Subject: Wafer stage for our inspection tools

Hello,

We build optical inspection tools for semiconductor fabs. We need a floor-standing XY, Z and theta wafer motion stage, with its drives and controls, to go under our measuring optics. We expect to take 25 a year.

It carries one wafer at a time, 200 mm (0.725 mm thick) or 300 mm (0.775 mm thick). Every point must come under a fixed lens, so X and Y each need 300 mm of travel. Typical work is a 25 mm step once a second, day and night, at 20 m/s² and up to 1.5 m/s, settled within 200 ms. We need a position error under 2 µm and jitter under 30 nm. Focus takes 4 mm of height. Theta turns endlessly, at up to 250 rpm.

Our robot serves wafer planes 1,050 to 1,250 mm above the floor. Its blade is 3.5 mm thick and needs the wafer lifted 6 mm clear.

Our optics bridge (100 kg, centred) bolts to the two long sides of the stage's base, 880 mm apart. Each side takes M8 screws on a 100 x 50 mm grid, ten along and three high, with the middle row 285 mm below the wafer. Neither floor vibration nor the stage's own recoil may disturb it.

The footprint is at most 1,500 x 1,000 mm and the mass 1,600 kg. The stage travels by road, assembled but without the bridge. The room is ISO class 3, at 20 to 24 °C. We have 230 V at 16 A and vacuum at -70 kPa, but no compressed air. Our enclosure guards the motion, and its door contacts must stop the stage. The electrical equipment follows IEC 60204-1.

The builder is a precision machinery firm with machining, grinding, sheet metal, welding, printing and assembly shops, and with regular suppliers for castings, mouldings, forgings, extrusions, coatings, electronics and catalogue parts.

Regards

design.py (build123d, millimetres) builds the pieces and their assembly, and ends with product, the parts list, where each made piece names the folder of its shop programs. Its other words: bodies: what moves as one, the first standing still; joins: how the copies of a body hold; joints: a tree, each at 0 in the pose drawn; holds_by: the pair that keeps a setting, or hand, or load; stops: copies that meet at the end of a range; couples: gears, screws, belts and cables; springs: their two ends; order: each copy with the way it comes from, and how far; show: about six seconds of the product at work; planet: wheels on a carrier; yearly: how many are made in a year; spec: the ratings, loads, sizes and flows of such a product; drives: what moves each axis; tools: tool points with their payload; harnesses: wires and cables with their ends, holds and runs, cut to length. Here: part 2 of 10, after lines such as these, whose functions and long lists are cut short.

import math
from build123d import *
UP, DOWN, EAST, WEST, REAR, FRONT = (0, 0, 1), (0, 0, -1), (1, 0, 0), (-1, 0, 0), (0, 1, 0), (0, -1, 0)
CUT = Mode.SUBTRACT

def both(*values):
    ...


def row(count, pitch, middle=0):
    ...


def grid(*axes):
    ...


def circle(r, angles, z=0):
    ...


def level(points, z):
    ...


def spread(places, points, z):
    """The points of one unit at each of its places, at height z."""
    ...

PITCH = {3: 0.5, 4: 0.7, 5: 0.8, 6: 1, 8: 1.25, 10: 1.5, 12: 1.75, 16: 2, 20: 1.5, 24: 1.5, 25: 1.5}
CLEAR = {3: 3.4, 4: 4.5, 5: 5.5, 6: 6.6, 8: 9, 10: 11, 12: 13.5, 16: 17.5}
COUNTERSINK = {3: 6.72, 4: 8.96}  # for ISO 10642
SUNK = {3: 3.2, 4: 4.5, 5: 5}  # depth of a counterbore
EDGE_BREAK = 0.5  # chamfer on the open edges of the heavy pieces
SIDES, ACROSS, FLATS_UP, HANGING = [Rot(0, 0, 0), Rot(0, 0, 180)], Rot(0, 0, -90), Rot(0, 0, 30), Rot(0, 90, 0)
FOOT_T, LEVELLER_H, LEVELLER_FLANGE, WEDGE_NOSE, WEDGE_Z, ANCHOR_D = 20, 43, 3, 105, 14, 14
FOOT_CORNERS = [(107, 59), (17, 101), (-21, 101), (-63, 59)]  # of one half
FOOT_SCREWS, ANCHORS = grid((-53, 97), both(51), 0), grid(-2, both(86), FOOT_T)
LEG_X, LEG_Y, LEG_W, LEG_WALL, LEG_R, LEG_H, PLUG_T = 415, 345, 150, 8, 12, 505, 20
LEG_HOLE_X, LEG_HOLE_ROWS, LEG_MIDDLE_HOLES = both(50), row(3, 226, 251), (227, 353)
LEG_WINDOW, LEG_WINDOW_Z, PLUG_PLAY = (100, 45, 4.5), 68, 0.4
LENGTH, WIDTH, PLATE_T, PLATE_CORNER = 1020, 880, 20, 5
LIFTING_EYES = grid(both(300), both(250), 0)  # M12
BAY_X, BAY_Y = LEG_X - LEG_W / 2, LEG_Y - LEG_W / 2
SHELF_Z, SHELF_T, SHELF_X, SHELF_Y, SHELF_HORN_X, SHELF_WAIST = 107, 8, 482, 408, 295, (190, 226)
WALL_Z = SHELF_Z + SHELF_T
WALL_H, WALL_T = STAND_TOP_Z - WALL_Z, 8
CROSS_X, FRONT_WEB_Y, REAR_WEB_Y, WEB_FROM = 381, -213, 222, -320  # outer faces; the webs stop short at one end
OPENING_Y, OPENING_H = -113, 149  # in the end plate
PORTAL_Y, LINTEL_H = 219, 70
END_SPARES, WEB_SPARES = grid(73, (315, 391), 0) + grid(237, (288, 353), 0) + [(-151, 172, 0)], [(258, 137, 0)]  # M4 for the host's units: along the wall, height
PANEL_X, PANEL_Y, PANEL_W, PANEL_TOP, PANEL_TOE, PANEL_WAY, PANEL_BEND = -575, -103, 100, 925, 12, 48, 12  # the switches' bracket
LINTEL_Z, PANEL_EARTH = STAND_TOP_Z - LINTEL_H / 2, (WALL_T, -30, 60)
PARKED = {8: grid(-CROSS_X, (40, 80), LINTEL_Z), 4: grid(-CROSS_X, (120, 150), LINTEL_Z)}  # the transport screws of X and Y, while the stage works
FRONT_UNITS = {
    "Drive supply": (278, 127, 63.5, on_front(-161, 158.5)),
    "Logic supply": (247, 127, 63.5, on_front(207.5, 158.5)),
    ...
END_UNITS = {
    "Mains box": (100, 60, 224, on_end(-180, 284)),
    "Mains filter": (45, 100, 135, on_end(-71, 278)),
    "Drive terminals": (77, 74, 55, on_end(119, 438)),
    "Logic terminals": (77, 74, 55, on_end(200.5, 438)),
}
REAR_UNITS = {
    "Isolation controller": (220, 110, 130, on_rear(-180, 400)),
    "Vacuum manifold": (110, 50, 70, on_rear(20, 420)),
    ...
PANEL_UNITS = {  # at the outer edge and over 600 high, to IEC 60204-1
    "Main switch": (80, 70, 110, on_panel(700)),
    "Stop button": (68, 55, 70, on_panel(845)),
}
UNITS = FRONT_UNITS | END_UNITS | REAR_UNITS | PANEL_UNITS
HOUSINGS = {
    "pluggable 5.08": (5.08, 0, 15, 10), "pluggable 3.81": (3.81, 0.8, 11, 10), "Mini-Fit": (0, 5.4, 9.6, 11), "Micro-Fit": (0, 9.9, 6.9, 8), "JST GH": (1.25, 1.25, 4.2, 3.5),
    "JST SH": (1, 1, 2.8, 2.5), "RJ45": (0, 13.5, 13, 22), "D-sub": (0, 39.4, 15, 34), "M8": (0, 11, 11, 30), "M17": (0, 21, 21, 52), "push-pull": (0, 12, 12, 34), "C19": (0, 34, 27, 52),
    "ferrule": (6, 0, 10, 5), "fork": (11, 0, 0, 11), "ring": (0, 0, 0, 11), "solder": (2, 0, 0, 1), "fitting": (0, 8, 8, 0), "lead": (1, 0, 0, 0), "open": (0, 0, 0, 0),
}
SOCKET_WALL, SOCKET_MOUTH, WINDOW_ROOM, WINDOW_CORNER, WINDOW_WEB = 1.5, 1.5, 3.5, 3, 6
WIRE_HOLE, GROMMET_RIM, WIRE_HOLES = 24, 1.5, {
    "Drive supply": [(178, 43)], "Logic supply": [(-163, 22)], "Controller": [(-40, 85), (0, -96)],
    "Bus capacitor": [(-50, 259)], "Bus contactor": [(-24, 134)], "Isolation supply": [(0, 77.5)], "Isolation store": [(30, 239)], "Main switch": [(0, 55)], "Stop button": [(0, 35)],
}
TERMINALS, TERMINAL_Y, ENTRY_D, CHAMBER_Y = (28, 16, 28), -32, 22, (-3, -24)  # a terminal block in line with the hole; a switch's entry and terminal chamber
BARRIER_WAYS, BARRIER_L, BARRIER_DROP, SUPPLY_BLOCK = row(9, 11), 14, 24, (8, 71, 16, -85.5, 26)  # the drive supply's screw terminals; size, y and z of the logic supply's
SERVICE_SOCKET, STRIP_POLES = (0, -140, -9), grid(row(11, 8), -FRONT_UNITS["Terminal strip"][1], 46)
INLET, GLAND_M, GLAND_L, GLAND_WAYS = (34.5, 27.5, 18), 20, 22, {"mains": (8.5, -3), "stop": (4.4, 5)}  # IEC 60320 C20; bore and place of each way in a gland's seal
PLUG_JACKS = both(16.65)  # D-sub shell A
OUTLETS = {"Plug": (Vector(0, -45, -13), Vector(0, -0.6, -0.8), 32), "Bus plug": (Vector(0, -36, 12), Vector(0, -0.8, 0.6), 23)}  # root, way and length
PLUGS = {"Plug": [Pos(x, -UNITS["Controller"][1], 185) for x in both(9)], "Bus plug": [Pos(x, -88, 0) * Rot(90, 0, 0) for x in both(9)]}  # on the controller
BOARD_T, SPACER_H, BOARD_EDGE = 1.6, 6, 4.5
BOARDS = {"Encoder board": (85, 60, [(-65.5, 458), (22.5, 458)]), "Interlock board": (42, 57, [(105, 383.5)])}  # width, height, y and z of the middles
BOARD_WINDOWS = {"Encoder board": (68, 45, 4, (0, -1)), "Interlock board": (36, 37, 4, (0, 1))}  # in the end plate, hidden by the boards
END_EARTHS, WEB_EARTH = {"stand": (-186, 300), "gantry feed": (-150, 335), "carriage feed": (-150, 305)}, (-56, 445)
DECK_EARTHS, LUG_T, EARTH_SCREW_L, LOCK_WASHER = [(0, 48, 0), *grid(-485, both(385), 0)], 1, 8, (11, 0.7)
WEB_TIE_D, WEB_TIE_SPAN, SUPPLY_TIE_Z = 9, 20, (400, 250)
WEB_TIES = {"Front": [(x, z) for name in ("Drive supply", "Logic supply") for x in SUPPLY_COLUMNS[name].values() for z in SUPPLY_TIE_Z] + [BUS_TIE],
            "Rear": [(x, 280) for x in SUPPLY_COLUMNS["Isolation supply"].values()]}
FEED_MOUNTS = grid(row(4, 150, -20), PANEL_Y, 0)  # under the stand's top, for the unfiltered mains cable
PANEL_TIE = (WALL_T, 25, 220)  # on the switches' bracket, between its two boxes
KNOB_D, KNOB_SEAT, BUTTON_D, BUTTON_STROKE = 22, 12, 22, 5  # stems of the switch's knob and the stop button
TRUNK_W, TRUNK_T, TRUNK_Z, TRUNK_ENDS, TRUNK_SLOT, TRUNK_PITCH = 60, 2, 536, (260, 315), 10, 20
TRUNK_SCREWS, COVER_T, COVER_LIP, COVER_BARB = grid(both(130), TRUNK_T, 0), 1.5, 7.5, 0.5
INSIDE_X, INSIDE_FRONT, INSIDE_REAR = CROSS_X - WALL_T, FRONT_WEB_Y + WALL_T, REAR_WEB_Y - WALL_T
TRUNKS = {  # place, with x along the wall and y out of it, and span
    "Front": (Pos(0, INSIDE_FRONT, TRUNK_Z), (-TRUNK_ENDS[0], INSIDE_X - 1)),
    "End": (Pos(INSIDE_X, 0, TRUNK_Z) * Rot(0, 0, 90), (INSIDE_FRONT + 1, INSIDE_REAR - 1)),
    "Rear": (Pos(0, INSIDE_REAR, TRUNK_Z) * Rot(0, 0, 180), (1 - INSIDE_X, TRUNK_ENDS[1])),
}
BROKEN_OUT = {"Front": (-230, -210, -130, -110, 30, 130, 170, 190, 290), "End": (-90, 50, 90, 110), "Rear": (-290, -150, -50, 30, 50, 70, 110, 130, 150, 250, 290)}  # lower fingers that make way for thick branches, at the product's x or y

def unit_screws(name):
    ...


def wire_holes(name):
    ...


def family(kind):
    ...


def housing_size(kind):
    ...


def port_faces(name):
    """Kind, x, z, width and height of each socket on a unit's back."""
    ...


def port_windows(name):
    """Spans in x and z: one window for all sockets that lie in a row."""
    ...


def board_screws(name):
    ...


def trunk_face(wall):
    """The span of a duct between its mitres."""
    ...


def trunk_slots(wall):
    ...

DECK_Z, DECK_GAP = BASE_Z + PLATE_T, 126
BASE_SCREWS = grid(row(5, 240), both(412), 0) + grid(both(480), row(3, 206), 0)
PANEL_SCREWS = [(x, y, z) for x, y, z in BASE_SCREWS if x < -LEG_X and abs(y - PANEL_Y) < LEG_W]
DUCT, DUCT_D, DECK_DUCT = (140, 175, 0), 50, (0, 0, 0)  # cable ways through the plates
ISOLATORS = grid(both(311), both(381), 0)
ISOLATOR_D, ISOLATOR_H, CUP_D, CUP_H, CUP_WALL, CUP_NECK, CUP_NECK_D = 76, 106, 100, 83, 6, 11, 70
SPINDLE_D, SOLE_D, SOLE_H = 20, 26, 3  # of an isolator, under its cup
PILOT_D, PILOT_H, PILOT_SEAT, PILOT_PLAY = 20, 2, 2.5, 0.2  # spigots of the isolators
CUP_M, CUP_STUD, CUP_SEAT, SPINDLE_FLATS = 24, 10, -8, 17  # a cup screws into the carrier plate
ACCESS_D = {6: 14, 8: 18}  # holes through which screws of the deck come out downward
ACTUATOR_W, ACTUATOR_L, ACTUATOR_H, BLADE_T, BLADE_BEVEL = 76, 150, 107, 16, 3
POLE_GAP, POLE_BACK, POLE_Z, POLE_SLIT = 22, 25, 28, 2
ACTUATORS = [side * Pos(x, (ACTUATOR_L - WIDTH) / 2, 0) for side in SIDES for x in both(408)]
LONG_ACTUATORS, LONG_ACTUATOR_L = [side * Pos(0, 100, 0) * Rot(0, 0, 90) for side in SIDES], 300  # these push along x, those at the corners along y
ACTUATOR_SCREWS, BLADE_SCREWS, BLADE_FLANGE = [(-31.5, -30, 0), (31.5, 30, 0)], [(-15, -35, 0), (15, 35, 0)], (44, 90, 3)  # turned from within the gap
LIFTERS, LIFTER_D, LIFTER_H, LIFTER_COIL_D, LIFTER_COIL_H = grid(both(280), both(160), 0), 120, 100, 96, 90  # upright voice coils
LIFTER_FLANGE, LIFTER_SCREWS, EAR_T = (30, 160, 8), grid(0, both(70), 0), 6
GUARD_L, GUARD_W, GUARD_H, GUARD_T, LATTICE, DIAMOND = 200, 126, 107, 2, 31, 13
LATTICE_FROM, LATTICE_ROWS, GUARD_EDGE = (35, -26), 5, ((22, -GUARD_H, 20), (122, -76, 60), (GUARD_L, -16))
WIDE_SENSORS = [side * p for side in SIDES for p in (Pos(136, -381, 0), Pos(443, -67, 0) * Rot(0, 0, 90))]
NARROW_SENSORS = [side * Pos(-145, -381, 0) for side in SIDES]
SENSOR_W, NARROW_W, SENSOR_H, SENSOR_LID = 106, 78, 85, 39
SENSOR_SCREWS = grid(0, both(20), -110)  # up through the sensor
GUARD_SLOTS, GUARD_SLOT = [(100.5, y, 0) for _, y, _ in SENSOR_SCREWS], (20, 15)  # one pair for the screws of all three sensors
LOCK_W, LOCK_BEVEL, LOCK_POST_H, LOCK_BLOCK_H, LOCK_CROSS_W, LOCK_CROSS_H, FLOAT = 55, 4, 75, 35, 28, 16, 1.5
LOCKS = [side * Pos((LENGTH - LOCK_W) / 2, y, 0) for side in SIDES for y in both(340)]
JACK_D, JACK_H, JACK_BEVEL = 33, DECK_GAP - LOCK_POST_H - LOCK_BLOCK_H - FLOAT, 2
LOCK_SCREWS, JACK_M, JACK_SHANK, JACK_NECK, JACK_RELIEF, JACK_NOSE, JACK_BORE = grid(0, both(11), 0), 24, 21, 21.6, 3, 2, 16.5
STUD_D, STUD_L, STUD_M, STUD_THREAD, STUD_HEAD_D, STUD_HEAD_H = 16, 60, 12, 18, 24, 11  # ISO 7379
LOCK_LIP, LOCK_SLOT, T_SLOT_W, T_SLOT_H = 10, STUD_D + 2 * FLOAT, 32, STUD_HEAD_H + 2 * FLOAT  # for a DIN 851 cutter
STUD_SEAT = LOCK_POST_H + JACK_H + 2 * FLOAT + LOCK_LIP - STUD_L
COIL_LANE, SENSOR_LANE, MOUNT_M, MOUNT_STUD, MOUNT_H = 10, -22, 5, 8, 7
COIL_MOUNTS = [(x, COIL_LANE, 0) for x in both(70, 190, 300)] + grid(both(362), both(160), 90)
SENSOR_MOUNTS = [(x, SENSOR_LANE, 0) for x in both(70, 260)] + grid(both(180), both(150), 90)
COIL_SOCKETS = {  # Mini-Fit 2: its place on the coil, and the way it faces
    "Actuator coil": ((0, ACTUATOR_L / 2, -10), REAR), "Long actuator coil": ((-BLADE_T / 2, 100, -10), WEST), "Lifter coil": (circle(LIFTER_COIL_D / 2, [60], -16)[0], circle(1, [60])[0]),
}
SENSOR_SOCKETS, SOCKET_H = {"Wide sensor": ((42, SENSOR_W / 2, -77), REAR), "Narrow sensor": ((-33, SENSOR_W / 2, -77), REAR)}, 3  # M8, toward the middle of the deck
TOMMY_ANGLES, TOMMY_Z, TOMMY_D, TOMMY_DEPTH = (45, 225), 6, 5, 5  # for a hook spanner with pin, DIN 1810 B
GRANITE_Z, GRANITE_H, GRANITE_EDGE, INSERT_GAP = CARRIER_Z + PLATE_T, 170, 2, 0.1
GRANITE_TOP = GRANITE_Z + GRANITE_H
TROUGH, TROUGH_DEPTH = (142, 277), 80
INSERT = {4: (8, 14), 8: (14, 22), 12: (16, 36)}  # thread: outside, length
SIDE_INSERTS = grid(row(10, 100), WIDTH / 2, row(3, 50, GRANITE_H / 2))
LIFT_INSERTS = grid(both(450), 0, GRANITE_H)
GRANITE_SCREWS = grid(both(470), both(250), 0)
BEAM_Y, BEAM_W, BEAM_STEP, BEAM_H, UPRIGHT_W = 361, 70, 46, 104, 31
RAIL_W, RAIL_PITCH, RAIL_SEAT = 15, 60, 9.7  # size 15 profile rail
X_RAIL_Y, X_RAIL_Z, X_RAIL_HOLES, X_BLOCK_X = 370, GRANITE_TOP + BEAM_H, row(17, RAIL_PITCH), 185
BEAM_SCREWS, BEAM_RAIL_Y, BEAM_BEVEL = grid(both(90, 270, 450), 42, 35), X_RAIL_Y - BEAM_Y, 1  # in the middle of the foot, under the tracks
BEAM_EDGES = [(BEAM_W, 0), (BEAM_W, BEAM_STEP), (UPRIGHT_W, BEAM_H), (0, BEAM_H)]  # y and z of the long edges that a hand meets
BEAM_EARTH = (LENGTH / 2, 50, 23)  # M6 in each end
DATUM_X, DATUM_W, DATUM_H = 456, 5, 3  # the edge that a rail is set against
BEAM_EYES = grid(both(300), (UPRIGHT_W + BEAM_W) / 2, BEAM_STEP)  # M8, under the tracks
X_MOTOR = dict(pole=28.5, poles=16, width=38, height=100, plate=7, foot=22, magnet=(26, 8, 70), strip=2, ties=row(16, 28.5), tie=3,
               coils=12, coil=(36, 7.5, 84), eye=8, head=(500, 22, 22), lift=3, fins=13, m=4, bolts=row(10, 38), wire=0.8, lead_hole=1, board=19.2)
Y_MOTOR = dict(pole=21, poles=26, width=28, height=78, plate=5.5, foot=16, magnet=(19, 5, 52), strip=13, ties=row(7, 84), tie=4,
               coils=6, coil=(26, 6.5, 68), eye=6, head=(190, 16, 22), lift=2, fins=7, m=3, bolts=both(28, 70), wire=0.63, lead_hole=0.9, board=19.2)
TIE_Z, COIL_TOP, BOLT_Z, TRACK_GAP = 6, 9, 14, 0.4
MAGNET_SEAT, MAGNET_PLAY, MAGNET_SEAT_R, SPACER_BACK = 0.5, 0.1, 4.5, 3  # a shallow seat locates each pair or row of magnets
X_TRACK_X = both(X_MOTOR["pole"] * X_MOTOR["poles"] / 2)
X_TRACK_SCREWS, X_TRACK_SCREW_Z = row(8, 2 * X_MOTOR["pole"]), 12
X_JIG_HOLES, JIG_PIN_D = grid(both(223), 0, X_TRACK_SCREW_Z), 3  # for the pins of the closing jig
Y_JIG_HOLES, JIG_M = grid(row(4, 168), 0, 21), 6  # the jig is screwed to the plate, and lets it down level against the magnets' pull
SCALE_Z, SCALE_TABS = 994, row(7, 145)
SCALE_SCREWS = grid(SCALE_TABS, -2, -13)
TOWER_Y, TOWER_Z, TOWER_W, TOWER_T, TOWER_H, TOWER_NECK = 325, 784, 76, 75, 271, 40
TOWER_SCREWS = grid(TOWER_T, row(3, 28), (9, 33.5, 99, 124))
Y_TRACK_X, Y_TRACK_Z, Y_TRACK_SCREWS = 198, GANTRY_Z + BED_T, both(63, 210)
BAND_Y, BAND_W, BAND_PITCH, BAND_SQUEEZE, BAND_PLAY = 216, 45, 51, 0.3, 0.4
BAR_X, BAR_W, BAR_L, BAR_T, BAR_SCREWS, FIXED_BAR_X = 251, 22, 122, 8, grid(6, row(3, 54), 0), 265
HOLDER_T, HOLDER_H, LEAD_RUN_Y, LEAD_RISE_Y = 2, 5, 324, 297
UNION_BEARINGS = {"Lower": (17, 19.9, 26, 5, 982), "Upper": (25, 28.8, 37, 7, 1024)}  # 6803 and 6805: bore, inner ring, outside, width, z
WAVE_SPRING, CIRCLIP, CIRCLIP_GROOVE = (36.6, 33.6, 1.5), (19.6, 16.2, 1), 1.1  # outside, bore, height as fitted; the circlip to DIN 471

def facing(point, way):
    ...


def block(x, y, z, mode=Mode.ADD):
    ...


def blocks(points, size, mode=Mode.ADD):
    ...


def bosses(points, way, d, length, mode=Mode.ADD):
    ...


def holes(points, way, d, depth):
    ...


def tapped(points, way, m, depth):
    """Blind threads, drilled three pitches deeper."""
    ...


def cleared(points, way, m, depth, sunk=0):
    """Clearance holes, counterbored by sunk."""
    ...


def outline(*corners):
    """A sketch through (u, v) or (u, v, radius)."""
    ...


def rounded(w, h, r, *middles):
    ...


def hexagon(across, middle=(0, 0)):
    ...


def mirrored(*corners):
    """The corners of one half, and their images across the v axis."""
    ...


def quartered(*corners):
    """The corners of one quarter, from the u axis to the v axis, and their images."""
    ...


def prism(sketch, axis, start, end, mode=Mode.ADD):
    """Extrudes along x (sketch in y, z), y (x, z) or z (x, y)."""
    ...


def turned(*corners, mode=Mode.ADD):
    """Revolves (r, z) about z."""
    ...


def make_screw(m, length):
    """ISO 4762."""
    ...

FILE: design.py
def make_set_screw(m, length):
    """ISO 4026."""
    with BuildPart() as p:
        bosses([(0, 0, 0)], DOWN, m, length)
        prism(hexagon(m / 2), "z", -0.6 * m, 0, CUT)
    return p.part


def make_cone_screw(m, length):
    """ISO 4027, from the apex of its cone."""
    tip = m / 20
    with BuildPart() as p:
        turned((0, tip), (tip, tip), (m / 2, m / 2), (m / 2, tip + length), (0, tip + length))
        prism(hexagon(m / 2), "z", tip + length - 0.6 * m, tip + length, CUT)
    return p.part


def make_bolt(m, length, across, height):
    """ISO 4017."""
    with BuildPart() as p:
        prism(hexagon(across), "z", 0, height)
        bosses([(0, 0, 0)], DOWN, m, length)
    return p.part


def make_circlip():
    """DIN 471."""
    outside, bore, t = CIRCLIP
    eyes = circle(outside / 2, both(18))
    with BuildPart() as p:
        bosses([(0, 0, 0)], UP, outside, t)
        bosses(eyes, UP, 3.8, t)
        holes([(0, 0, 0)], UP, bore, t)
        holes(eyes, UP, 1.7, t)
        block((0, outside), both(1), (0, t), CUT)
    return p.part


def make_bearing_ring(name, outer):
    bore, middle, outside, width, _ = UNION_BEARINGS[name]
    r, seat, z = middle / 2 + 0.03 * outer, (outside if outer else bore) / 2, width / 2
    with BuildPart() as p:
        turned((seat, 0), (r, 0), (r, z - 1), (r + 0.6, z - 0.4), (r + 0.6, z + 0.4), (r, z + 1), (r, width), (seat, width))
    return p.part


def make_nut(m, across, height):
    with BuildPart() as p:
        prism(hexagon(across), "z", 0, height)
        holes([(0, 0, 0)], UP, m, height)
    return p.part


def make_sleeve(outside, bore, length):
    with BuildPart() as p:
        turned((bore / 2, 0), (outside / 2, 0), (outside / 2, length), (bore / 2, length))
    return p.part


def make_dowel(d, length):
    with BuildPart() as p:
        bosses([(0, 0, 0)], UP, d, length)
        chamfer(p.edges().filter_by(GeomType.CIRCLE), d / 10)
    return p.part


def make_insert(m):
    outside, length = INSERT[m]
    with BuildPart() as p:
        turned((m / 2, 0), (outside / 2, 0), (outside / 2, -length), (m / 2, -length))
    return p.part


def make_grommet():
    r = WIRE_HOLE / 2
    with BuildPart() as p:
        turned((r - 1.2, -WALL_T), (r - 0.5, -WALL_T), (r, 1 - WALL_T), (r, 0), (r + GROMMET_RIM, 0), (r + GROMMET_RIM, GROMMET_RIM, 0.7), (r - 1.2, GROMMET_RIM, 1.2))
    return p.part


def make_earth_screw():
    """With a captive toothed washer, which bears on the ring terminal; without its teeth."""
    d, t = LOCK_WASHER
    with BuildPart() as p:
        add(Pos(0, 0, t) * make_screw(6, EARTH_SCREW_L))
        bosses([(0, 0, 0)], UP, d, t)
    return p.part


def make_gland():
    """Its seal has one way for the mains cable and one for the stop button's."""
    with BuildPart() as p:
        turned((0, -WALL_T), (GLAND_M / 2, -WALL_T), (GLAND_M / 2, 0), (11, 0), (11, GLAND_L, 3), (0, GLAND_L))
        prism(hexagon(24), "z", 0, 4)
        prism(hexagon(24), "z", 8, 16)
        holes([(0, 0, -WALL_T)], UP, 16, WALL_T + GLAND_L / 2)
        for d, y in GLAND_WAYS.values():
            holes([(0, y, 0)], UP, d, GLAND_L)
    return p.part


def tie_saddle(height):
    """The cable lies on it along y, and the tie goes under its bridge."""
    prism(rounded(16, 12, 1.5), "x", 0, HOLDER_T)
    block((HOLDER_T, height), both(4), both(5))
    block((height - 3, height - 1.5), both(2.5), both(5), CUT)


def make_lead_holder():
    with BuildPart() as p:
        tie_saddle(HOLDER_H)
    return p.part


def make_tie_mount():
    with BuildPart() as p:
        tie_saddle(MOUNT_H)
        bosses([(0, 0, 0)], WEST, MOUNT_M, MOUNT_STUD)
    return p.part


def make_o_ring():
    with BuildPart() as p:
        Torus(2.75, 0.75)
    return p.part


def make_fitting(m):
    """Push-in fitting for 4 mm tube."""
    with BuildPart() as p:
        turned((1.25, -4), (m / 2, -4), (m / 2, 0), (4, 0), (4, 11), (3, 11), (3, 13), (4, 13), (4, 14), (2, 14), (2, 3), (1.25, 3))
        prism(hexagon(m + 3.5), "z", 0, 3)
        holes([(0, 0, 0)], UP, 2.5, 3)
    return p.part


# Feet and stand

def make_floor_plate():
    with BuildPart() as p:
        prism(outline(*FOOT_CORNERS, *[(x, -y) for x, y in FOOT_CORNERS[::-1]]), "z", 0, FOOT_T)
        holes(ANCHORS, DOWN, ANCHOR_D, FOOT_T)
        holes(FOOT_SCREWS, UP, 6, FOOT_T)
    return p.part


def make_leveller():
    """Wedge leveller with its adjusting screw and clamping stud."""
    half = [(-42, 56), (55, 56), (72, 40), (WEDGE_NOSE, 30)]
    with BuildPart() as p:
        prism(outline(*half, *[(x, -y) for x, y in half[::-1]]), "z", 0, LEVELLER_H)
        prism(outline((55, LEVELLER_H), (WEDGE_NOSE, 27), (WEDGE_NOSE, LEVELLER_H)), "y", -60, 60, CUT)
        fillet(p.edges().filter_by(lambda e: e.center().X > 75 and e.center().Z > 1), 2)
        prism(rounded(167, 116, 3, (21.5, 0)), "z", 0, LEVELLER_FLANGE)
        prism(rounded(23, 19, 2, (0, WEDGE_Z)), "x", WEDGE_NOSE - 3, WEDGE_NOSE, CUT)
        bosses([(WEDGE_NOSE - 3, 0, WEDGE_Z)], EAST, 14, 9)
        prism(hexagon(17, (0, WEDGE_Z)), "x", WEDGE_NOSE + 6, WEDGE_NOSE + 19)
        bosses([(0, 0, LEVELLER_H)], UP, 16, PLUG_T + 18)
        cleared(FOOT_SCREWS, UP, 6, LEVELLER_FLANGE)
    return p.part


def make_leg():
    bore, face = LEG_W - 2 * LEG_WALL, LEG_W / 2
    with BuildPart() as p:
        prism(rounded(LEG_W, LEG_W, LEG_R), "z", 0, LEG_H)
        prism(rounded(bore, bore, LEG_R - LEG_WALL), "z", 0, LEG_H, CUT)
        prism(rounded(*LEG_WINDOW, (0, LEG_WINDOW_Z)), "x", face - LEG_WALL, face, CUT)
        holes(grid(-face, LEG_HOLE_X, LEG_HOLE_ROWS), EAST, 5, LEG_W)  # M5 for the host's panels
        holes(grid(LEG_HOLE_X, -face, LEG_HOLE_ROWS), REAR, 5, LEG_W)
        holes(grid(-face, 0, LEG_MIDDLE_HOLES), EAST, 5, LEG_WALL)
    return p.part


def make_leg_plug():
    side = LEG_W - 2 * LEG_WALL - PLUG_PLAY
    with BuildPart() as p:
        prism(rounded(side, side, 6), "z", 0, PLUG_T)
        cleared([(0, 0, 0)], UP, 16, PLUG_T)
    return p.part


def dressed_plate(sketch, t):
    """A plate whose rim and openings are chamfered on both faces."""
    lower, *_, upper = extrude(sketch, amount=t, dir=UP).edges().group_by(Axis.Z)
    chamfer(lower + upper, EDGE_BREAK)


def deck_outline(ducts):
    with BuildSketch() as s:
        Rectangle(LENGTH, WIDTH)
        chamfer(s.vertices(), PLATE_CORNER)
        with Locations(*ducts):
            Circle(DUCT_D / 2, mode=CUT)
    return s.sketch


def deck_plate(*ducts):
    dressed_plate(deck_outline(ducts), PLATE_T)
    holes(LIFTING_EYES, UP, 12, PLATE_T)


def sensor_screws(z):
    return spread(WIDE_SENSORS + NARROW_SENSORS, SENSOR_SCREWS, z)


def make_stand_top():
    with BuildPart() as p:
        deck_plate(DUCT, DECK_DUCT)
        holes(sensor_screws(0), UP, ACCESS_D[6], PLATE_T)
        holes(ISOLATORS, UP, ACCESS_D[8], PLATE_T)
        holes(BASE_SCREWS, UP, 10, PLATE_T)
        holes(FEED_MOUNTS, UP, MOUNT_M, PLATE_T)
    return p.part


def shelf_outline():
    return outline(*quartered((SHELF_X, BAY_Y), (BAY_X, BAY_Y, LEG_R), (BAY_X, SHELF_Y), (SHELF_HORN_X, SHELF_Y, 10), (*SHELF_WAIST, 20)))


def make_shelf():
    with BuildPart() as p:
        dressed_plate(shelf_outline(), SHELF_T)
    return p.part


def wall_holes(units, wall, along, spares):
    """Screw holes, wire holes and windows in a flat wall; along: the product's axis that runs along it."""
    def flat(place, points):
        return [(tuple(p.position)[along], p.position.Z - WALL_Z, 0) for p in at([place], points)]

    for name, (*_, place) in units.items():
        cleared(flat(place, unit_screws(name)), UP, 4, WALL_T)
        if name in WIRE_HOLES:
            holes(flat(place, wire_holes(name)), UP, WIRE_HOLE, WALL_T)
        for (left, right), (low, high) in port_windows(name):
            prism(rounded(right - left, high - low, WINDOW_CORNER, *flat(place, [((left + right) / 2, 0, (low + high) / 2)])), "z", 0, WALL_T, CUT)
    holes([(p[along], TRUNK_Z - WALL_Z, 0) for p in spread(TRUNKS[wall][:1], TRUNK_SCREWS, 0)] + [(u, v - WALL_Z, 0) for u, v, _ in spares], UP, 4, WALL_T)


def make_web(units, wall, spares=(), earths=()):
    with BuildPart() as p:
        block((WEB_FROM, INSIDE_X), (0, WALL_H), (0, WALL_T))
        wall_holes(units, wall, 0, spares)
        holes(sorted({(u, z - WALL_Z, 0) for x, z in WEB_TIES[wall] for u in row(2, WEB_TIE_SPAN, x)}), UP, WEB_TIE_D, WALL_T)
        for x, z in earths:
            holes([(x, z - WALL_Z, 0)], UP, 6, WALL_T)
    return p.part


def make_front_web():
    return make_web(FRONT_UNITS, "Front")


def make_rear_web():
    return make_web(REAR_UNITS, "Rear", WEB_SPARES, [WEB_EARTH])


def make_end_plate():
    opening = (OPENING_Y, 0), (OPENING_Y, OPENING_H, 2), (INSIDE_REAR, OPENING_H, 2), (INSIDE_REAR, 0)
    with BuildPart() as p:
        prism(outline((-BAY_Y, 0), *opening, (BAY_Y, 0), (BAY_Y, WALL_H), (-BAY_Y, WALL_H)), "z", 0, WALL_T)
        wall_holes(END_UNITS, "End", 1, END_SPARES)
        for name, (_, _, middles) in BOARDS.items():
            holes(spread([Pos(y, z - WALL_Z) for y, z in middles], board_screws(name), 0), UP, 3, WALL_T)
            for y, z in middles:
                prism(Pos(y, z - WALL_Z) * rounded(*BOARD_WINDOWS[name]), "z", 0, WALL_T, CUT)
        holes([(y, z - WALL_Z, 0) for y, z in END_EARTHS.values()], UP, 6, WALL_T)
    return p.part


def make_portal_plate():
    """Open, so that the wiring between the webs can be reached."""
    with BuildPart() as p:
        prism(outline(*mirrored((BAY_Y, WALL_H), (BAY_Y, 0), (PORTAL_Y, 0), (PORTAL_Y, WALL_H - LINTEL_H, 20))), "z", 0, WALL_T)
        holes([(PANEL_Y, LINTEL_Z - WALL_Z, 0)], UP, GLAND_M, WALL_T)
        for m, places in PARKED.items():
            holes([(y, z - WALL_Z, 0) for _, y, z in places], UP, m, WALL_T)
    return p.part


def make_switch_bracket():
    """Bent plate under two screws of the base plate, outside the host's panels."""
    (x, first, _), (_, last, _) = screws = [(x - PANEL_X, y - PANEL_Y, 0) for x, y, _ in PANEL_SCREWS]
    t, w, top, toe, edge = WALL_T, PANEL_W / 2, PANEL_TOP - DECK_Z, x + PANEL_TOE, -LENGTH / 2 - PANEL_X
    with BuildPart() as p:
        prism(outline((toe, 0), (0, 0, PANEL_BEND + t), (0, top), (t, top), (t, t, PANEL_BEND), (toe, t)), "y", -w, w)
        fillet(p.edges().filter_by(Axis.X).group_by(Axis.Z)[-1], 10)
        prism(outline((PANEL_WAY, -w), (edge, first - PANEL_TOE, 10), (toe, first - PANEL_TOE, 10), (toe, last + PANEL_TOE, 10), (edge, last + PANEL_TOE, 10), (PANEL_WAY, w)), "z", 0, t)
        cleared(screws, UP, 10, t)
        holes([(PANEL_WAY, 0, 0)], UP, GLAND_M, t)
        holes(grid(t, row(2, WEB_TIE_SPAN, PANEL_TIE[1]), PANEL_TIE[2]), WEST, WEB_TIE_D, t)
        holes([PANEL_EARTH], WEST, 6, t)
        for name, (*_, place) in PANEL_UNITS.items():
            low = place.position.Z - DECK_Z
            cleared([(0, 0, low + z) for _, _, z in unit_screws(name)], EAST, 4, t)
            holes([(0, 0, low + z) for _, z in WIRE_HOLES[name]], EAST, WIRE_HOLE, t)
    return p.part


# Electrical units

def socket(kind, place, height, size=None):
    """A header, with its mouth along z of its place; a round one for a round plug."""
    w, h = size or housing_size(kind)
    for rim, start, mode in ((SOCKET_WALL, -1, Mode.ADD), (0, height - SOCKET_MOUTH, CUT)):
        with BuildSketch() as face:
            Circle(w / 2 + rim) if family(kind) in ("M8", "fitting") else Rectangle(w + 2 * rim, h + 2 * rim)
        extrude(place * Pos(0, 0, start) * face.sketch, amount=height - start, mode=mode)


def socket_place(point, way):
    """Its row of poles lies level."""
    return Plane(origin=point, z_dir=way, x_dir=Vector(way).cross(Vector(UP))).location


def unit_case(name):
    w, d, h, _ = UNITS[name]
    prism(rounded(w, d, 1.5, (0, -d / 2)), "z", 0, h)
    holes(unit_screws(name), FRONT, 4, 10)
    for kind, x, z, *size in port_faces(name):
        socket(kind, socket_place((x, 0, z), REAR), WALL_T, size)
    return w, d, h

def make_unit(name):
    """With a terminal block on its top: the entries face the wire hole, the screws the fitter."""
    (x, z), (w, d, _) = WIRE_HOLES[name][0], TERMINALS
    with BuildPart() as p:
        unit_case(name)
        blocks([(x, TERMINAL_Y - d / 2, z)], TERMINALS)
        holes(grid(row(4, HOUSINGS["ferrule"][0], x), TERMINAL_Y - d, row(2, w / 3, z)), REAR, 4, 3)
    return p.part


def make_box(name):
    """The switches' terminals lie under their covers, in a chamber behind the entry."""
    with BuildPart() as p:
        w, _, _ = unit_case(name)
        for x, _, z in wire_holes(name):
            holes([(x, 0, z)], FRONT, ENTRY_D, -CHAMBER_Y[0])
            block(both(w / 2 - 3), CHAMBER_Y, row(2, 40, z), CUT)
    return p.part


def make_drive_supply():
    with BuildPart() as p:
        w, d, h = unit_case("Drive supply")
        blocks(grid((52, 81), -d, row(8, 6, h / 2)), (23, 8, 3), CUT)
        blocks(grid(w / 2, row(9, 12, -d / 2), row(3, 9, 18)), (8, 8, 5), CUT)
        block((w / 2 - BARRIER_L, w / 2), (3 - d, -3), (h - BARRIER_DROP, h), CUT)
        prism(rounded(26, 46, 12, (24 - w / 2, 38 - d)), "z", h - 6, h, CUT)  # over the fan
        blocks(grid((w - BARRIER_L) / 2, row(len(BARRIER_WAYS) + 1, HOUSINGS["fork"][0], -d / 2), h - BARRIER_DROP + 8), (BARRIER_L, 2, 16))  # terminal barriers
        holes([(x, -d, z) for x, z in ((-130, 47), (-117, 47), (-123, 13), (105, 46), (118, 46), (132, 32), (113, 6))], REAR, 3.5, 2)
    return p.part


def make_logic_supply():
    with BuildPart() as p:
        w, d, h = unit_case("Logic supply")
        blocks(grid((-68, -38), -d, row(8, 6, h / 2 - 2)), (23, 8, 3), CUT)
        blocks(grid((-66, -36), row(7, 6, 27 - d), h), (23, 3, 8), CUT)
        blocks([(-(w + SUPPLY_BLOCK[0]) / 2, *SUPPLY_BLOCK[3:])], SUPPLY_BLOCK[:3])
        holes([(x, -d, z) for x, z in ((-104, 15), (-91, 15), (-98, 49), (-99, 58), (-118, 31))], REAR, 3.5, 2)
    return p.part


def make_servo_drive():
    with BuildPart() as p:
        w, d, h = unit_case("X drive")
        blocks(grid(row(3, 36), row(14, 10, -d / 2), h), (27, 4, 8), CUT)
        holes(grid(both(24), -d, h / 2), REAR, 18, 3)
        holes(grid(both(24), -d, h / 2) + grid(both(4), -d, 8), REAR, 4.5, 6)
        block((-7, 7), (-d, 3 - d), (h - 5, h), CUT)
        holes(grid(w / 2, -31, (10, 73)) + [(w / 2, -45, 73)], WEST, 3.5, 2)  # screws of the cover
        blocks([SERVICE_SOCKET], (20, 22, 18))
    return p.part


def make_controller():
    with BuildPart() as p:
        _, d, _ = unit_case("Controller")
        blocks(grid((-13, 5), -d, (93, 128)), (10, 8, 22), CUT)
        blocks([(0, -d, 18)], (16, 16, 20), CUT)
        bosses(grid((3, 8), -d, (40, 45)), FRONT, 3, 1)
        for place in sum(PLUGS.values(), []):
            blocks([place], (8, 12, 25), CUT)
            with Locations(*[place * facing((0, 0, z), FRONT) for z in PLUG_JACKS]):
                Hole(1.5, 6)
    return p.part


def plug_ends(kind, outlet_d):
    root, way, length = OUTLETS[kind]
    block((-3.9, 3.9), (0, 5.5), (-12.4, 12.4))
    bosses(grid(0, 0, PLUG_JACKS), REAR, 3, 4)  # jack screws
    bosses([root], way, outlet_d, length)


def slanted_hood():
    prism(outline((0, -20), (0, 20), (-36, 20), (-55, -2), (-36, -26), (-24, -26)), "x", -8, 8)


def make_plug():
    """D-sub plug in a hood with two slanted outlets."""
    with BuildPart() as p:
        slanted_hood()
        plug_ends("Plug", 10)
        bosses([(0, -40, 9)], (0, -1, 1), 7, 19)
    return p.part


def make_bus_plug():
    with BuildPart() as p:
        slanted_hood()
        plug_ends("Bus plug", 8)
    return p.part


def make_module_drive():
    with BuildPart() as p:
        _, d, h = unit_case("Module drive")
        blocks(grid(row(16, 10), -d, h / 2), (5, 24, h), CUT)
    return p.part


def make_isolation_controller():
    with BuildPart() as p:
        _, d, h = unit_case("Isolation controller")
        blocks(grid(row(20, 10), -d, h / 2), (5, 36, h), CUT)  # fins of its amplifiers
    return p.part


def make_force_amplifier():
    with BuildPart() as p:
        _, d, h = unit_case("Force amplifier")
        blocks(grid(row(16, 10), -d, h / 2), (5, 36, h), CUT)
    return p.part


def make_terminal_strip():
    with BuildPart() as p:
        _, d, _ = unit_case("Terminal strip")
        blocks(grid(row(11, 8), -d, 10), (3, 10, 20), CUT)
        holes(STRIP_POLES, REAR, 4, 3)  # screws
    return p.part


def make_vacuum_manifold():
    with BuildPart() as p:
        _, d, h = unit_case("Vacuum manifold")
        blocks(grid(row(4, 24), -d - 12, h / 2), (18, 24, 56))  # three valves and the supply switch
        bosses([(0, -d / 2, 0)], DOWN, 12, 18)  # house vacuum, 6 mm tube
        holes([(0, -d / 2, -18)], UP, 6, 15)
    return p.part


def make_main_switch():
    _, d, h, _ = UNITS["Main switch"]
    with BuildPart() as p:
        add(make_box("Main switch"))
        holes([(0, -d, h / 2)], REAR, KNOB_D + 0.1, KNOB_SEAT)
        blocks([(0, -d / 2, INLET[2] / 2)], INLET, CUT)
        blocks([(0, 4 - d / 2, 10)] + grid(both(6.5), -4 - d / 2, 10), (5, 2, 16))
    return p.part


def make_switch_knob():
    with BuildPart() as p:
        turned((0, -KNOB_SEAT), (KNOB_D / 2, -KNOB_SEAT), (KNOB_D / 2, 0.5), (24, 0.5), (24, 8, 2), (0, 8))
        prism(rounded(12, 42, 4), "z", 8, 25)
    return p.part


def make_stop_button():
    _, d, h, _ = UNITS["Stop button"]
    with BuildPart() as p:
        add(make_box("Stop button"))
        holes([(0, -d, h / 2)], REAR, BUTTON_D + 0.1, 2 * KNOB_SEAT + BUTTON_STROKE)
    return p.part


def make_stop_head():
    with BuildPart() as p:
        turned((0, -2 * KNOB_SEAT), (BUTTON_D / 2, -2 * KNOB_SEAT), (BUTTON_D / 2, 20), (20, 20), (20, 34, 6), (0, 34))
    return p.part


def trunk_section(*half):
    """half: the corners of one side, as (z, y)."""
    return outline(*[(y, z) for z, y in mirrored(*half)])


def make_duct(wall):
    w, top, neck = TRUNK_W / 2, TRUNK_W - COVER_T, TRUNK_W - COVER_LIP - 0.5
    bead, base, face = w - COVER_T - 0.05, TRUNKS[wall][1], trunk_face(wall)
    with BuildPart() as p:
        prism(trunk_section((w, 0), (w, neck), (bead - COVER_BARB, neck), (bead - COVER_BARB, neck + 3), (bead, neck + 3), (bead - COVER_BARB, top),
                            (bead - TRUNK_T, top), (bead - TRUNK_T, neck - 1), (w - TRUNK_T, neck - 3), (w - TRUNK_T, TRUNK_T)), "x", *base)
        prism(outline(*[(x, 0) for x in base], *[(x, TRUNK_W) for x in face[::-1]]), "z", -w, w, Mode.INTERSECT)
        blocks(grid(trunk_slots(wall), w + 3 * TRUNK_T, 0), (TRUNK_SLOT, TRUNK_W, TRUNK_W), CUT)
        blocks(grid([-u if wall == "Rear" else u for u in BROKEN_OUT[wall]], w + 3 * TRUNK_T, -w), (TRUNK_PITCH, TRUNK_W, TRUNK_W), CUT)
        if wall == "Rear":  # fingers are broken out under the cable way
            blocks([(-DUCT[0], w + 3 * TRUNK_T, w)], (DUCT_D + TRUNK_PITCH, TRUNK_W, TRUNK_W), CUT)
        cleared(TRUNK_SCREWS, FRONT, 4, TRUNK_T)
    return p.part


def make_duct_cover(wall):
    w, lip = TRUNK_W / 2, TRUNK_W - COVER_LIP
    with BuildPart() as p:
        prism(trunk_section((w, TRUNK_W), (w, lip), (w - COVER_T, lip), (w - COVER_T - COVER_BARB, lip + 2.5), (w - COVER_T, lip + 2.5),
                            (w - COVER_T, TRUNK_W - COVER_T)), "x", *trunk_face(wall))
    return p.part


def make_board(name):
    w, h, _ = BOARDS[name]
    with BuildPart() as p:
        prism(rounded(w, h, 1), "z", 0, BOARD_T)
        holes(board_screws(name), DOWN, 3.2, BOARD_T)
    return p.part


def make_encoder_board():
    return make_board("Encoder board")


def make_interlock_board():
    return make_board("Interlock board")


# Isolation deck

def yoke_screws(z):
    return spread(ACTUATORS + LONG_ACTUATORS, ACTUATOR_SCREWS, z) + spread([Pos(*p) for p in LIFTERS], LIFTER_SCREWS, z)


def coil_screws(z):
    return spread(ACTUATORS + LONG_ACTUATORS, BLADE_SCREWS, z) + spread([Pos(*p) for p in LIFTERS], LIFTER_SCREWS, z)


def make_base_plate():
    with BuildPart() as p:
        deck_plate(DUCT, DECK_DUCT)
        cleared(BASE_SCREWS, UP, 10, PLATE_T)
        cleared(ISOLATORS + spread(LOCKS, LOCK_SCREWS, 0), UP, 8, PLATE_T, PLATE_T / 2)
        holes(yoke_screws(0), UP, 6, PLATE_T)
        holes(sensor_screws(0), UP, ACCESS_D[6], PLATE_T)
        holes(level(ISOLATORS, PLATE_T), DOWN, PILOT_D, PILOT_SEAT)
    return p.part


def make_carrier_plate():
    with BuildPart() as p:
        deck_plate(DUCT)
        cleared(GRANITE_SCREWS, UP, 12, PLATE_T)
        cleared(spread(LOCKS, LOCK_SCREWS, PLATE_T), DOWN, 8, PLATE_T, PLATE_T / 2)
        holes(coil_screws(0) + sensor_screws(0), UP, 6, PLATE_T)
        holes(ISOLATORS, UP, CUP_M, PLATE_T)
        tapped(DECK_EARTHS, UP, 6, 10)
        tapped(level(COIL_MOUNTS + SENSOR_MOUNTS, 0), UP, MOUNT_M, 10)
    return p.part


def make_isolator():
    """Its spring case stands in the cup, on a levelling spindle; with that run in, the cup unscrews and both come out sideways."""
    r, case = ISOLATOR_D / 2, DECK_GAP - CUP_NECK - CUP_H
    with BuildPart() as p:
        turned((0, 0), (SOLE_D / 2, 0), (SOLE_D / 2, SOLE_H), (SPINDLE_D / 2, SOLE_H, 1), (SPINDLE_D / 2, case), (r, case, 3), (r, ISOLATOR_H, 3), (0, ISOLATOR_H))
        bosses([(0, 0, -PILOT_H)], UP, PILOT_D - PILOT_PLAY, ISOLATOR_H + 2 * PILOT_H)
        blocks(grid(both(SPINDLE_FLATS / 2 + 2), 0, SOLE_H + 3), (4, SOLE_D, 6), CUT)
        holes([(0, 0, -PILOT_H)], UP, 8, 16)
        holes([(0, 0, ISOLATOR_H + PILOT_H)], DOWN, 8, 16)
    return p.part


def make_isolator_cup():
    r, neck, m, relief, rim, roof = CUP_D / 2, CUP_NECK_D / 2, CUP_M / 2, JACK_NECK / 2, -CUP_NECK - CUP_H, ISOLATOR_H - DECK_GAP
    with BuildPart() as p:
        turned((0, CUP_STUD), (m - 1, CUP_STUD), (m, CUP_STUD - 1), (m, JACK_RELIEF), (relief, JACK_RELIEF), (relief, 0), (neck, 0), (neck, -CUP_NECK), (r, -CUP_NECK), (r, rim),
               (r - CUP_WALL, rim), (r - CUP_WALL, roof), (0, roof))
        holes([(0, 0, roof)], UP, PILOT_D, PILOT_SEAT)
        cleared([(0, 0, CUP_STUD)], DOWN, 8, CUP_STUD - roof, CUP_STUD - CUP_SEAT)
    return p.part


def make_actuator_yoke(length):
    """Unbolted, it slides off its coil lengthwise."""
    w, l, gap, foot, floor = ACTUATOR_W / 2, length / 2, POLE_GAP / 2, POLE_Z - POLE_SLIT, DECK_GAP - ACTUATOR_H - 2 * FLOAT
    with BuildPart() as p:
        prism(outline(*mirrored((w, 0), (w, ACTUATOR_H), (gap, ACTUATOR_H), (gap, POLE_Z), (POLE_BACK, POLE_Z), (POLE_BACK, foot), (gap, foot),
                                (gap, floor + BLADE_BEVEL), (gap - BLADE_BEVEL, floor))), "y", -l, l)
        blocks(grid(0, both(l), POLE_Z + ACTUATOR_H / 2), (2 * POLE_BACK, 3, ACTUATOR_H), CUT)  # the magnets stand back from the plates
        blocks(grid(0.4 - POLE_BACK, both(l), foot / 2), (0.8, 1, foot), CUT)  # seam of the closing plate
        cleared(ACTUATOR_SCREWS, UP, 6, ACTUATOR_H)
    return p.part


def make_actuator_coil(name, length):
    t = BLADE_T / 2
    with BuildPart() as p:
        prism(outline(*mirrored((t, 0), (t, BLADE_BEVEL - ACTUATOR_H), (t - BLADE_BEVEL, -ACTUATOR_H))), "y", *both(length / 2))
        prism(rounded(*BLADE_FLANGE), "z", -EAR_T, 0)
        cleared(BLADE_SCREWS, DOWN, 6, EAR_T)
        socket("Mini-Fit 2", socket_place(*COIL_SOCKETS[name]), SOCKET_H)
    return p.part


def make_lifter_case():
    with BuildPart() as p:
        bosses([(0, 0, 0)], UP, LIFTER_D, LIFTER_H)
        prism(rounded(*LIFTER_FLANGE), "z", 0, EAR_T)
        holes([(0, 0, DECK_GAP - LIFTER_COIL_H - 4 * FLOAT)], UP, LIFTER_COIL_D + 4 * FLOAT, LIFTER_H)
        cleared(LIFTER_SCREWS, UP, 6, EAR_T)
    return p.part


def make_lifter_coil():
    with BuildPart() as p:
        bosses([(0, 0, 0)], DOWN, LIFTER_COIL_D, LIFTER_COIL_H)
        prism(rounded(*LIFTER_FLANGE), "z", -EAR_T, 0)
        cleared(LIFTER_SCREWS, DOWN, 6, EAR_T)
        socket("Mini-Fit 2", socket_place(*COIL_SOCKETS["Lifter coil"]), SOCKET_H)
    return p.part


def make_sensor(name, width):
    with BuildPart() as p:
        prism(rounded(width, SENSOR_W, 1.5), "z", -SENSOR_H, -5)
        prism(rounded(70, 70, 5), "z", -5, -GUARD_T)
        cleared(level(SENSOR_SCREWS, 0), DOWN, 6, SENSOR_H)
        socket("M8 6", socket_place(*SENSOR_SOCKETS[name]), SOCKET_H)
    return p.part


def make_sensor_lid(width):
    with BuildPart() as p:
        prism(rounded(width, SENSOR_W, 3), "z", -SENSOR_LID, 0)
        fillet(p.faces().sort_by(Axis.Z)[0].edges(), 2)
        cleared(level(SENSOR_SCREWS, -SENSOR_LID), UP, 6, SENSOR_LID, SENSOR_H + SENSOR_LID + SENSOR_SCREWS[0][2])
    return p.part


def make_lattice_guard():
    """One sheet: a top that its sensor clamps to the carrier plate, two pierced wings and a back."""
    t, w, bend = GUARD_T, GUARD_W / 2, 2 * GUARD_T
    with BuildSketch() as diamonds:
        with Locations(*[(LATTICE_FROM[0] + LATTICE * (i + j % 2 / 2), LATTICE_FROM[1] - LATTICE * j / 2) for j in range(LATTICE_ROWS) for i in range(LATTICE_ROWS - j)]):
            RectangleRounded(DIAMOND, DIAMOND, 1.5, rotation=45)
    with BuildPart() as p:
        prism(outline(*mirrored((w, 0, bend), (w, -GUARD_H), (w - t, -GUARD_H), (w - t, -t, t))), "x", 0, GUARD_L)
        prism(outline((bend, 0), (bend, -bend - t), (0, -bend - t), (0, -GUARD_H), *GUARD_EDGE, (GUARD_L, 0)), "y", -w, w, Mode.INTERSECT)
        prism(outline((bend + t, 0), (0, 0, bend), (0, -GUARD_H), (t, -GUARD_H), (t, -t, t), (bend + t, -t)), "y", *both(w - bend))
        block((0, t), both(w - t - 0.5), (-GUARD_H, -bend - t))
        prism(diamonds.sketch, "y", -w, w, CUT)
        prism(rounded(*GUARD_SLOT, CLEAR[6] / 2, *GUARD_SLOTS), "z", -t, 0, CUT)
    return p.part


def lock_bar(start, end):
    prism(outline(*quartered((LOCK_W / 2, LOCK_W / 2 - LOCK_BEVEL), (LOCK_W / 2 - LOCK_BEVEL, LOCK_W / 2))), "z", start, end)


def make_lock_post():
    with BuildPart() as p:
        lock_bar(0, LOCK_POST_H)
        prism(rounded(LOCK_CROSS_W, LOCK_CROSS_W, 5, *grid(both(LOCK_CROSS_W), both(LOCK_CROSS_W), 0)), "z", LOCK_POST_H - LOCK_CROSS_H, LOCK_POST_H, CUT)
        holes([(0, 0, STUD_SEAT)], UP, JACK_M - PITCH[JACK_M], LOCK_POST_H)
        holes([(0, 0, LOCK_POST_H)], DOWN, JACK_M, JACK_SHANK + JACK_RELIEF)
        tapped([(0, 0, STUD_SEAT)], DOWN, STUD_M, STUD_THREAD + 3)
        tapped(LOCK_SCREWS, UP, 8, 12)
    return p.part


def make_lock_stud():
    with BuildPart() as p:
        turned((0, -STUD_THREAD), (STUD_M / 2, -STUD_THREAD), (STUD_M / 2, 0), (STUD_D / 2, 0), (STUD_D / 2, STUD_L), (STUD_HEAD_D / 2, STUD_L),
               (STUD_HEAD_D / 2, STUD_L + STUD_HEAD_H, 1), (0, STUD_L + STUD_HEAD_H))
        prism(hexagon(8), "z", STUD_L + STUD_HEAD_H / 2, STUD_L + STUD_HEAD_H, CUT)
    return p.part


def make_lock_jack():
    """Screwed up for transport, its nose centres the block and lifts it against the stud's head. Screwed down on the post, it limits the deck's fall."""
    r, m, bore, nose = JACK_D / 2, JACK_M / 2, JACK_BORE / 2, LOCK_SLOT / 2
    with BuildPart() as p:
        turned((bore, -JACK_SHANK), (m - 1, -JACK_SHANK), (m, 1 - JACK_SHANK), (m, -JACK_RELIEF), (JACK_NECK / 2, -JACK_RELIEF), (JACK_NECK / 2, 0), (r - 1, 0), (r, 1),
               (r, JACK_H - JACK_BEVEL), (r - JACK_BEVEL, JACK_H), (nose + JACK_NOSE, JACK_H), (nose, JACK_H + JACK_NOSE), (bore, JACK_H + JACK_NOSE))
        for way in circle(1, TOMMY_ANGLES):
            holes([(r * way[0], r * way[1], TOMMY_Z)], -Vector(way), TOMMY_D, TOMMY_DEPTH)
    return p.part


def lock_slot(width):
    with BuildSketch() as s:
        with Locations((-LOCK_W / 2, 0)):
            SlotCenterToCenter(LOCK_W, width)
    return s.sketch


def make_lock_block():
    """Its T-slot, open inward, goes round the stud with the deck's float on every side."""
    r, floor = LOCK_SLOT / 2, LOCK_LIP - LOCK_BLOCK_H
    with BuildPart() as p:
        lock_bar(-LOCK_BLOCK_H, 0)
        prism(lock_slot(LOCK_SLOT), "z", -LOCK_BLOCK_H, floor, CUT)
        chamfer(p.edges().group_by(Axis.Z)[0].filter_by(lambda e: abs(e.center().Y) < r + 0.1 and e.center().X < r + 0.1), JACK_NOSE)
        prism(lock_slot(T_SLOT_W), "z", floor, floor + T_SLOT_H, CUT)
        holes(LOCK_SCREWS, DOWN, 8, -floor - T_SLOT_H)
    return p.part


# Granite and X axis

def insert_places():
    """Thread: the mouths of the inserts in the granite, z outward."""
    tower = [(LENGTH / 2, y + v, TOWER_Z - GRANITE_Z + z) for y in both(TOWER_Y) for _, v, z in TOWER_SCREWS]
    round_about = [facing(p, REAR) for p in SIDE_INSERTS] + [facing(p, EAST) for p in tower] + [facing((x, BEAM_Y + y, GRANITE_H), UP) for x, y, _ in BEAM_SCREWS]
    return {
        4: [facing((FIXED_BAR_X + x, BAND_Y + y, GRANITE_H - TROUGH_DEPTH), UP) for x, y, _ in BAR_SCREWS],
        8: [side * p for side in SIDES for p in round_about],
        12: [facing(p, UP) for p in LIFT_INSERTS] + [facing(p, DOWN) for p in GRANITE_SCREWS],
    }


def make_granite():
    """The lands beside the troughs stand proud: their lapped edges set the two beams parallel."""
    end = LENGTH / 2 - GRANITE_EDGE
    with BuildPart() as p:
        block(both(LENGTH / 2), both(WIDTH / 2), (0, GRANITE_H))
        chamfer(p.edges().filter_by(Axis.Z) + p.edges().group_by(Axis.Z)[-1], GRANITE_EDGE)
        for s in (-1, 1):
            block(both(LENGTH / 2), [s * y for y in TROUGH], (GRANITE_H - TROUGH_DEPTH, GRANITE_H), CUT)
            prism(outline(*mirrored((end, GRANITE_H), (end - DATUM_H, GRANITE_H + DATUM_H))), "y", *sorted((s * TROUGH[1], s * BEAM_Y)))
        holes([DUCT], UP, DUCT_D, GRANITE_H)
        for m, places in insert_places().items():
            with Locations(*places):
                Cylinder(INSERT[m][0] / 2 + INSERT_GAP, INSERT[m][1], align=(Align.CENTER, Align.CENTER, Align.MAX), mode=CUT)
    return p.part


def make_x_beam():
    rail = BEAM_RAIL_Y
    with BuildPart() as p:
        prism(outline((0, BEAM_BEVEL), (BEAM_BEVEL, 0), (BEAM_W, 0), (BEAM_W, BEAM_STEP), (UPRIGHT_W, BEAM_STEP), (UPRIGHT_W, BEAM_H), (0, BEAM_H)), "x", -LENGTH / 2, LENGTH / 2)
        chamfer([p.edges().sort_by_distance((0, y, z))[0] for y, z in BEAM_EDGES], EDGE_BREAK)
        block(both(DATUM_X), (rail + RAIL_W / 2, rail + RAIL_W / 2 + DATUM_W), (BEAM_H, BEAM_H + DATUM_H))
        tapped(BEAM_EYES, DOWN, 8, 16)
        tapped(grid(X_RAIL_HOLES, rail, BEAM_H), DOWN, 4, 9)
        cleared(level(BEAM_SCREWS, BEAM_STEP), DOWN, 8, BEAM_STEP, BEAM_STEP - BEAM_SCREWS[0][2])
        for s in (-1, 1):
            tapped([(s * BEAM_EARTH[0], *BEAM_EARTH[1:])], (-s, 0, 0), 6, 10)
        tapped(grid([a + b for a in X_TRACK_X for b in X_TRACK_SCREWS], UPRIGHT_W, BEAM_STEP + X_TRACK_SCREW_Z), FRONT, 5, 10)
        tapped([(x, 0, SCALE_Z - GRANITE_TOP + z) for x, _, z in SCALE_SCREWS], REAR, 3, 6)
    return p.part


def yoke_length(motor):
    return motor["pole"] * motor["poles"] - TRACK_GAP


def magnet_middles(motor):
    return row(motor["poles"] // motor["strip"], motor["pole"] * motor["strip"])


def magnet_seats(motor):
    """Open to the top. Ribs set the pitch of pairs; longer rows slide in from the end, on a ledge."""
    (w, _, h), top, r = motor["magnet"], motor["height"], MAGNET_SEAT_R
    if motor["strip"] > 2:
        return outline(*mirrored((yoke_length(motor), top - h), (yoke_length(motor), top)))
    return rounded(motor["pole"] + w + 2 * MAGNET_PLAY, h + 2 * r, r, *[(x, top - h / 2) for x in magnet_middles(motor)])


def yoke_body(motor):
    """Back plate and foot of a magnet track; the yoke plate closes the U."""
    t, w, half = motor["plate"], motor["width"] - motor["plate"], yoke_length(motor) / 2
    prism(outline((0, 0), (w, 0), (w, motor["foot"]), (t, motor["foot"]), (t, motor["height"]), (0, motor["height"])), "x", -half, half)
    prism(magnet_seats(motor), "y", t - MAGNET_SEAT, t, CUT)
    tapped(grid(motor["ties"], w, TIE_Z), FRONT, motor["tie"], 12)


def yoke_plate_body(motor):
    t, m = motor["plate"], motor["tie"]
    block(both(yoke_length(motor) / 2), (-t, 0), (0, motor["height"]))
    prism(magnet_seats(motor), "y", -t, MAGNET_SEAT - t, CUT)
    with Locations(*[facing(p, REAR) for p in grid(motor["ties"], 0, TIE_Z)]):
        CounterSinkHole(CLEAR[m] / 2, COUNTERSINK[m] / 2, t, 90)


def make_x_yoke():
    with BuildPart() as p:
        yoke_body(X_MOTOR)
        cleared(grid(X_TRACK_SCREWS, 0, X_TRACK_SCREW_Z), REAR, 5, X_MOTOR["width"])
    return p.part


def make_x_yoke_plate():
    with BuildPart() as p:
        yoke_plate_body(X_MOTOR)
        cleared(grid(X_TRACK_SCREWS, 0, X_TRACK_SCREW_Z), FRONT, 5, X_MOTOR["plate"], SUNK[5])
        holes(X_JIG_HOLES, FRONT, JIG_PIN_D, X_MOTOR["plate"])
    return p.part

def make_y_yoke():
    with BuildPart() as p:
        yoke_body(Y_MOTOR)
        tapped(grid(Y_TRACK_SCREWS, Y_MOTOR["width"] / 2, 0), UP, 4, 9)
    return p.part


def make_y_yoke_plate():
    with BuildPart() as p:
        yoke_plate_body(Y_MOTOR)
        holes(Y_JIG_HOLES, FRONT, JIG_M, Y_MOTOR["plate"])
    return p.part


def make_magnet(motor):
    w, t, h = motor["magnet"]
    with BuildPart() as p:
        blocks(grid(row(motor["strip"], motor["pole"]), 0, 0), motor["magnet"])
        if motor["strip"] > 1:
            blocks(grid(row(motor["strip"] - 1, motor["pole"]), 0, 0), (motor["pole"] - w, t - 1, h - 2 * SPACER_BACK))
    return p.part


def coil_middles(motor):
    return grid(row(motor["coils"], motor["pole"] * 4 / 3), 0, COIL_TOP - motor["coil"][2] / 2)
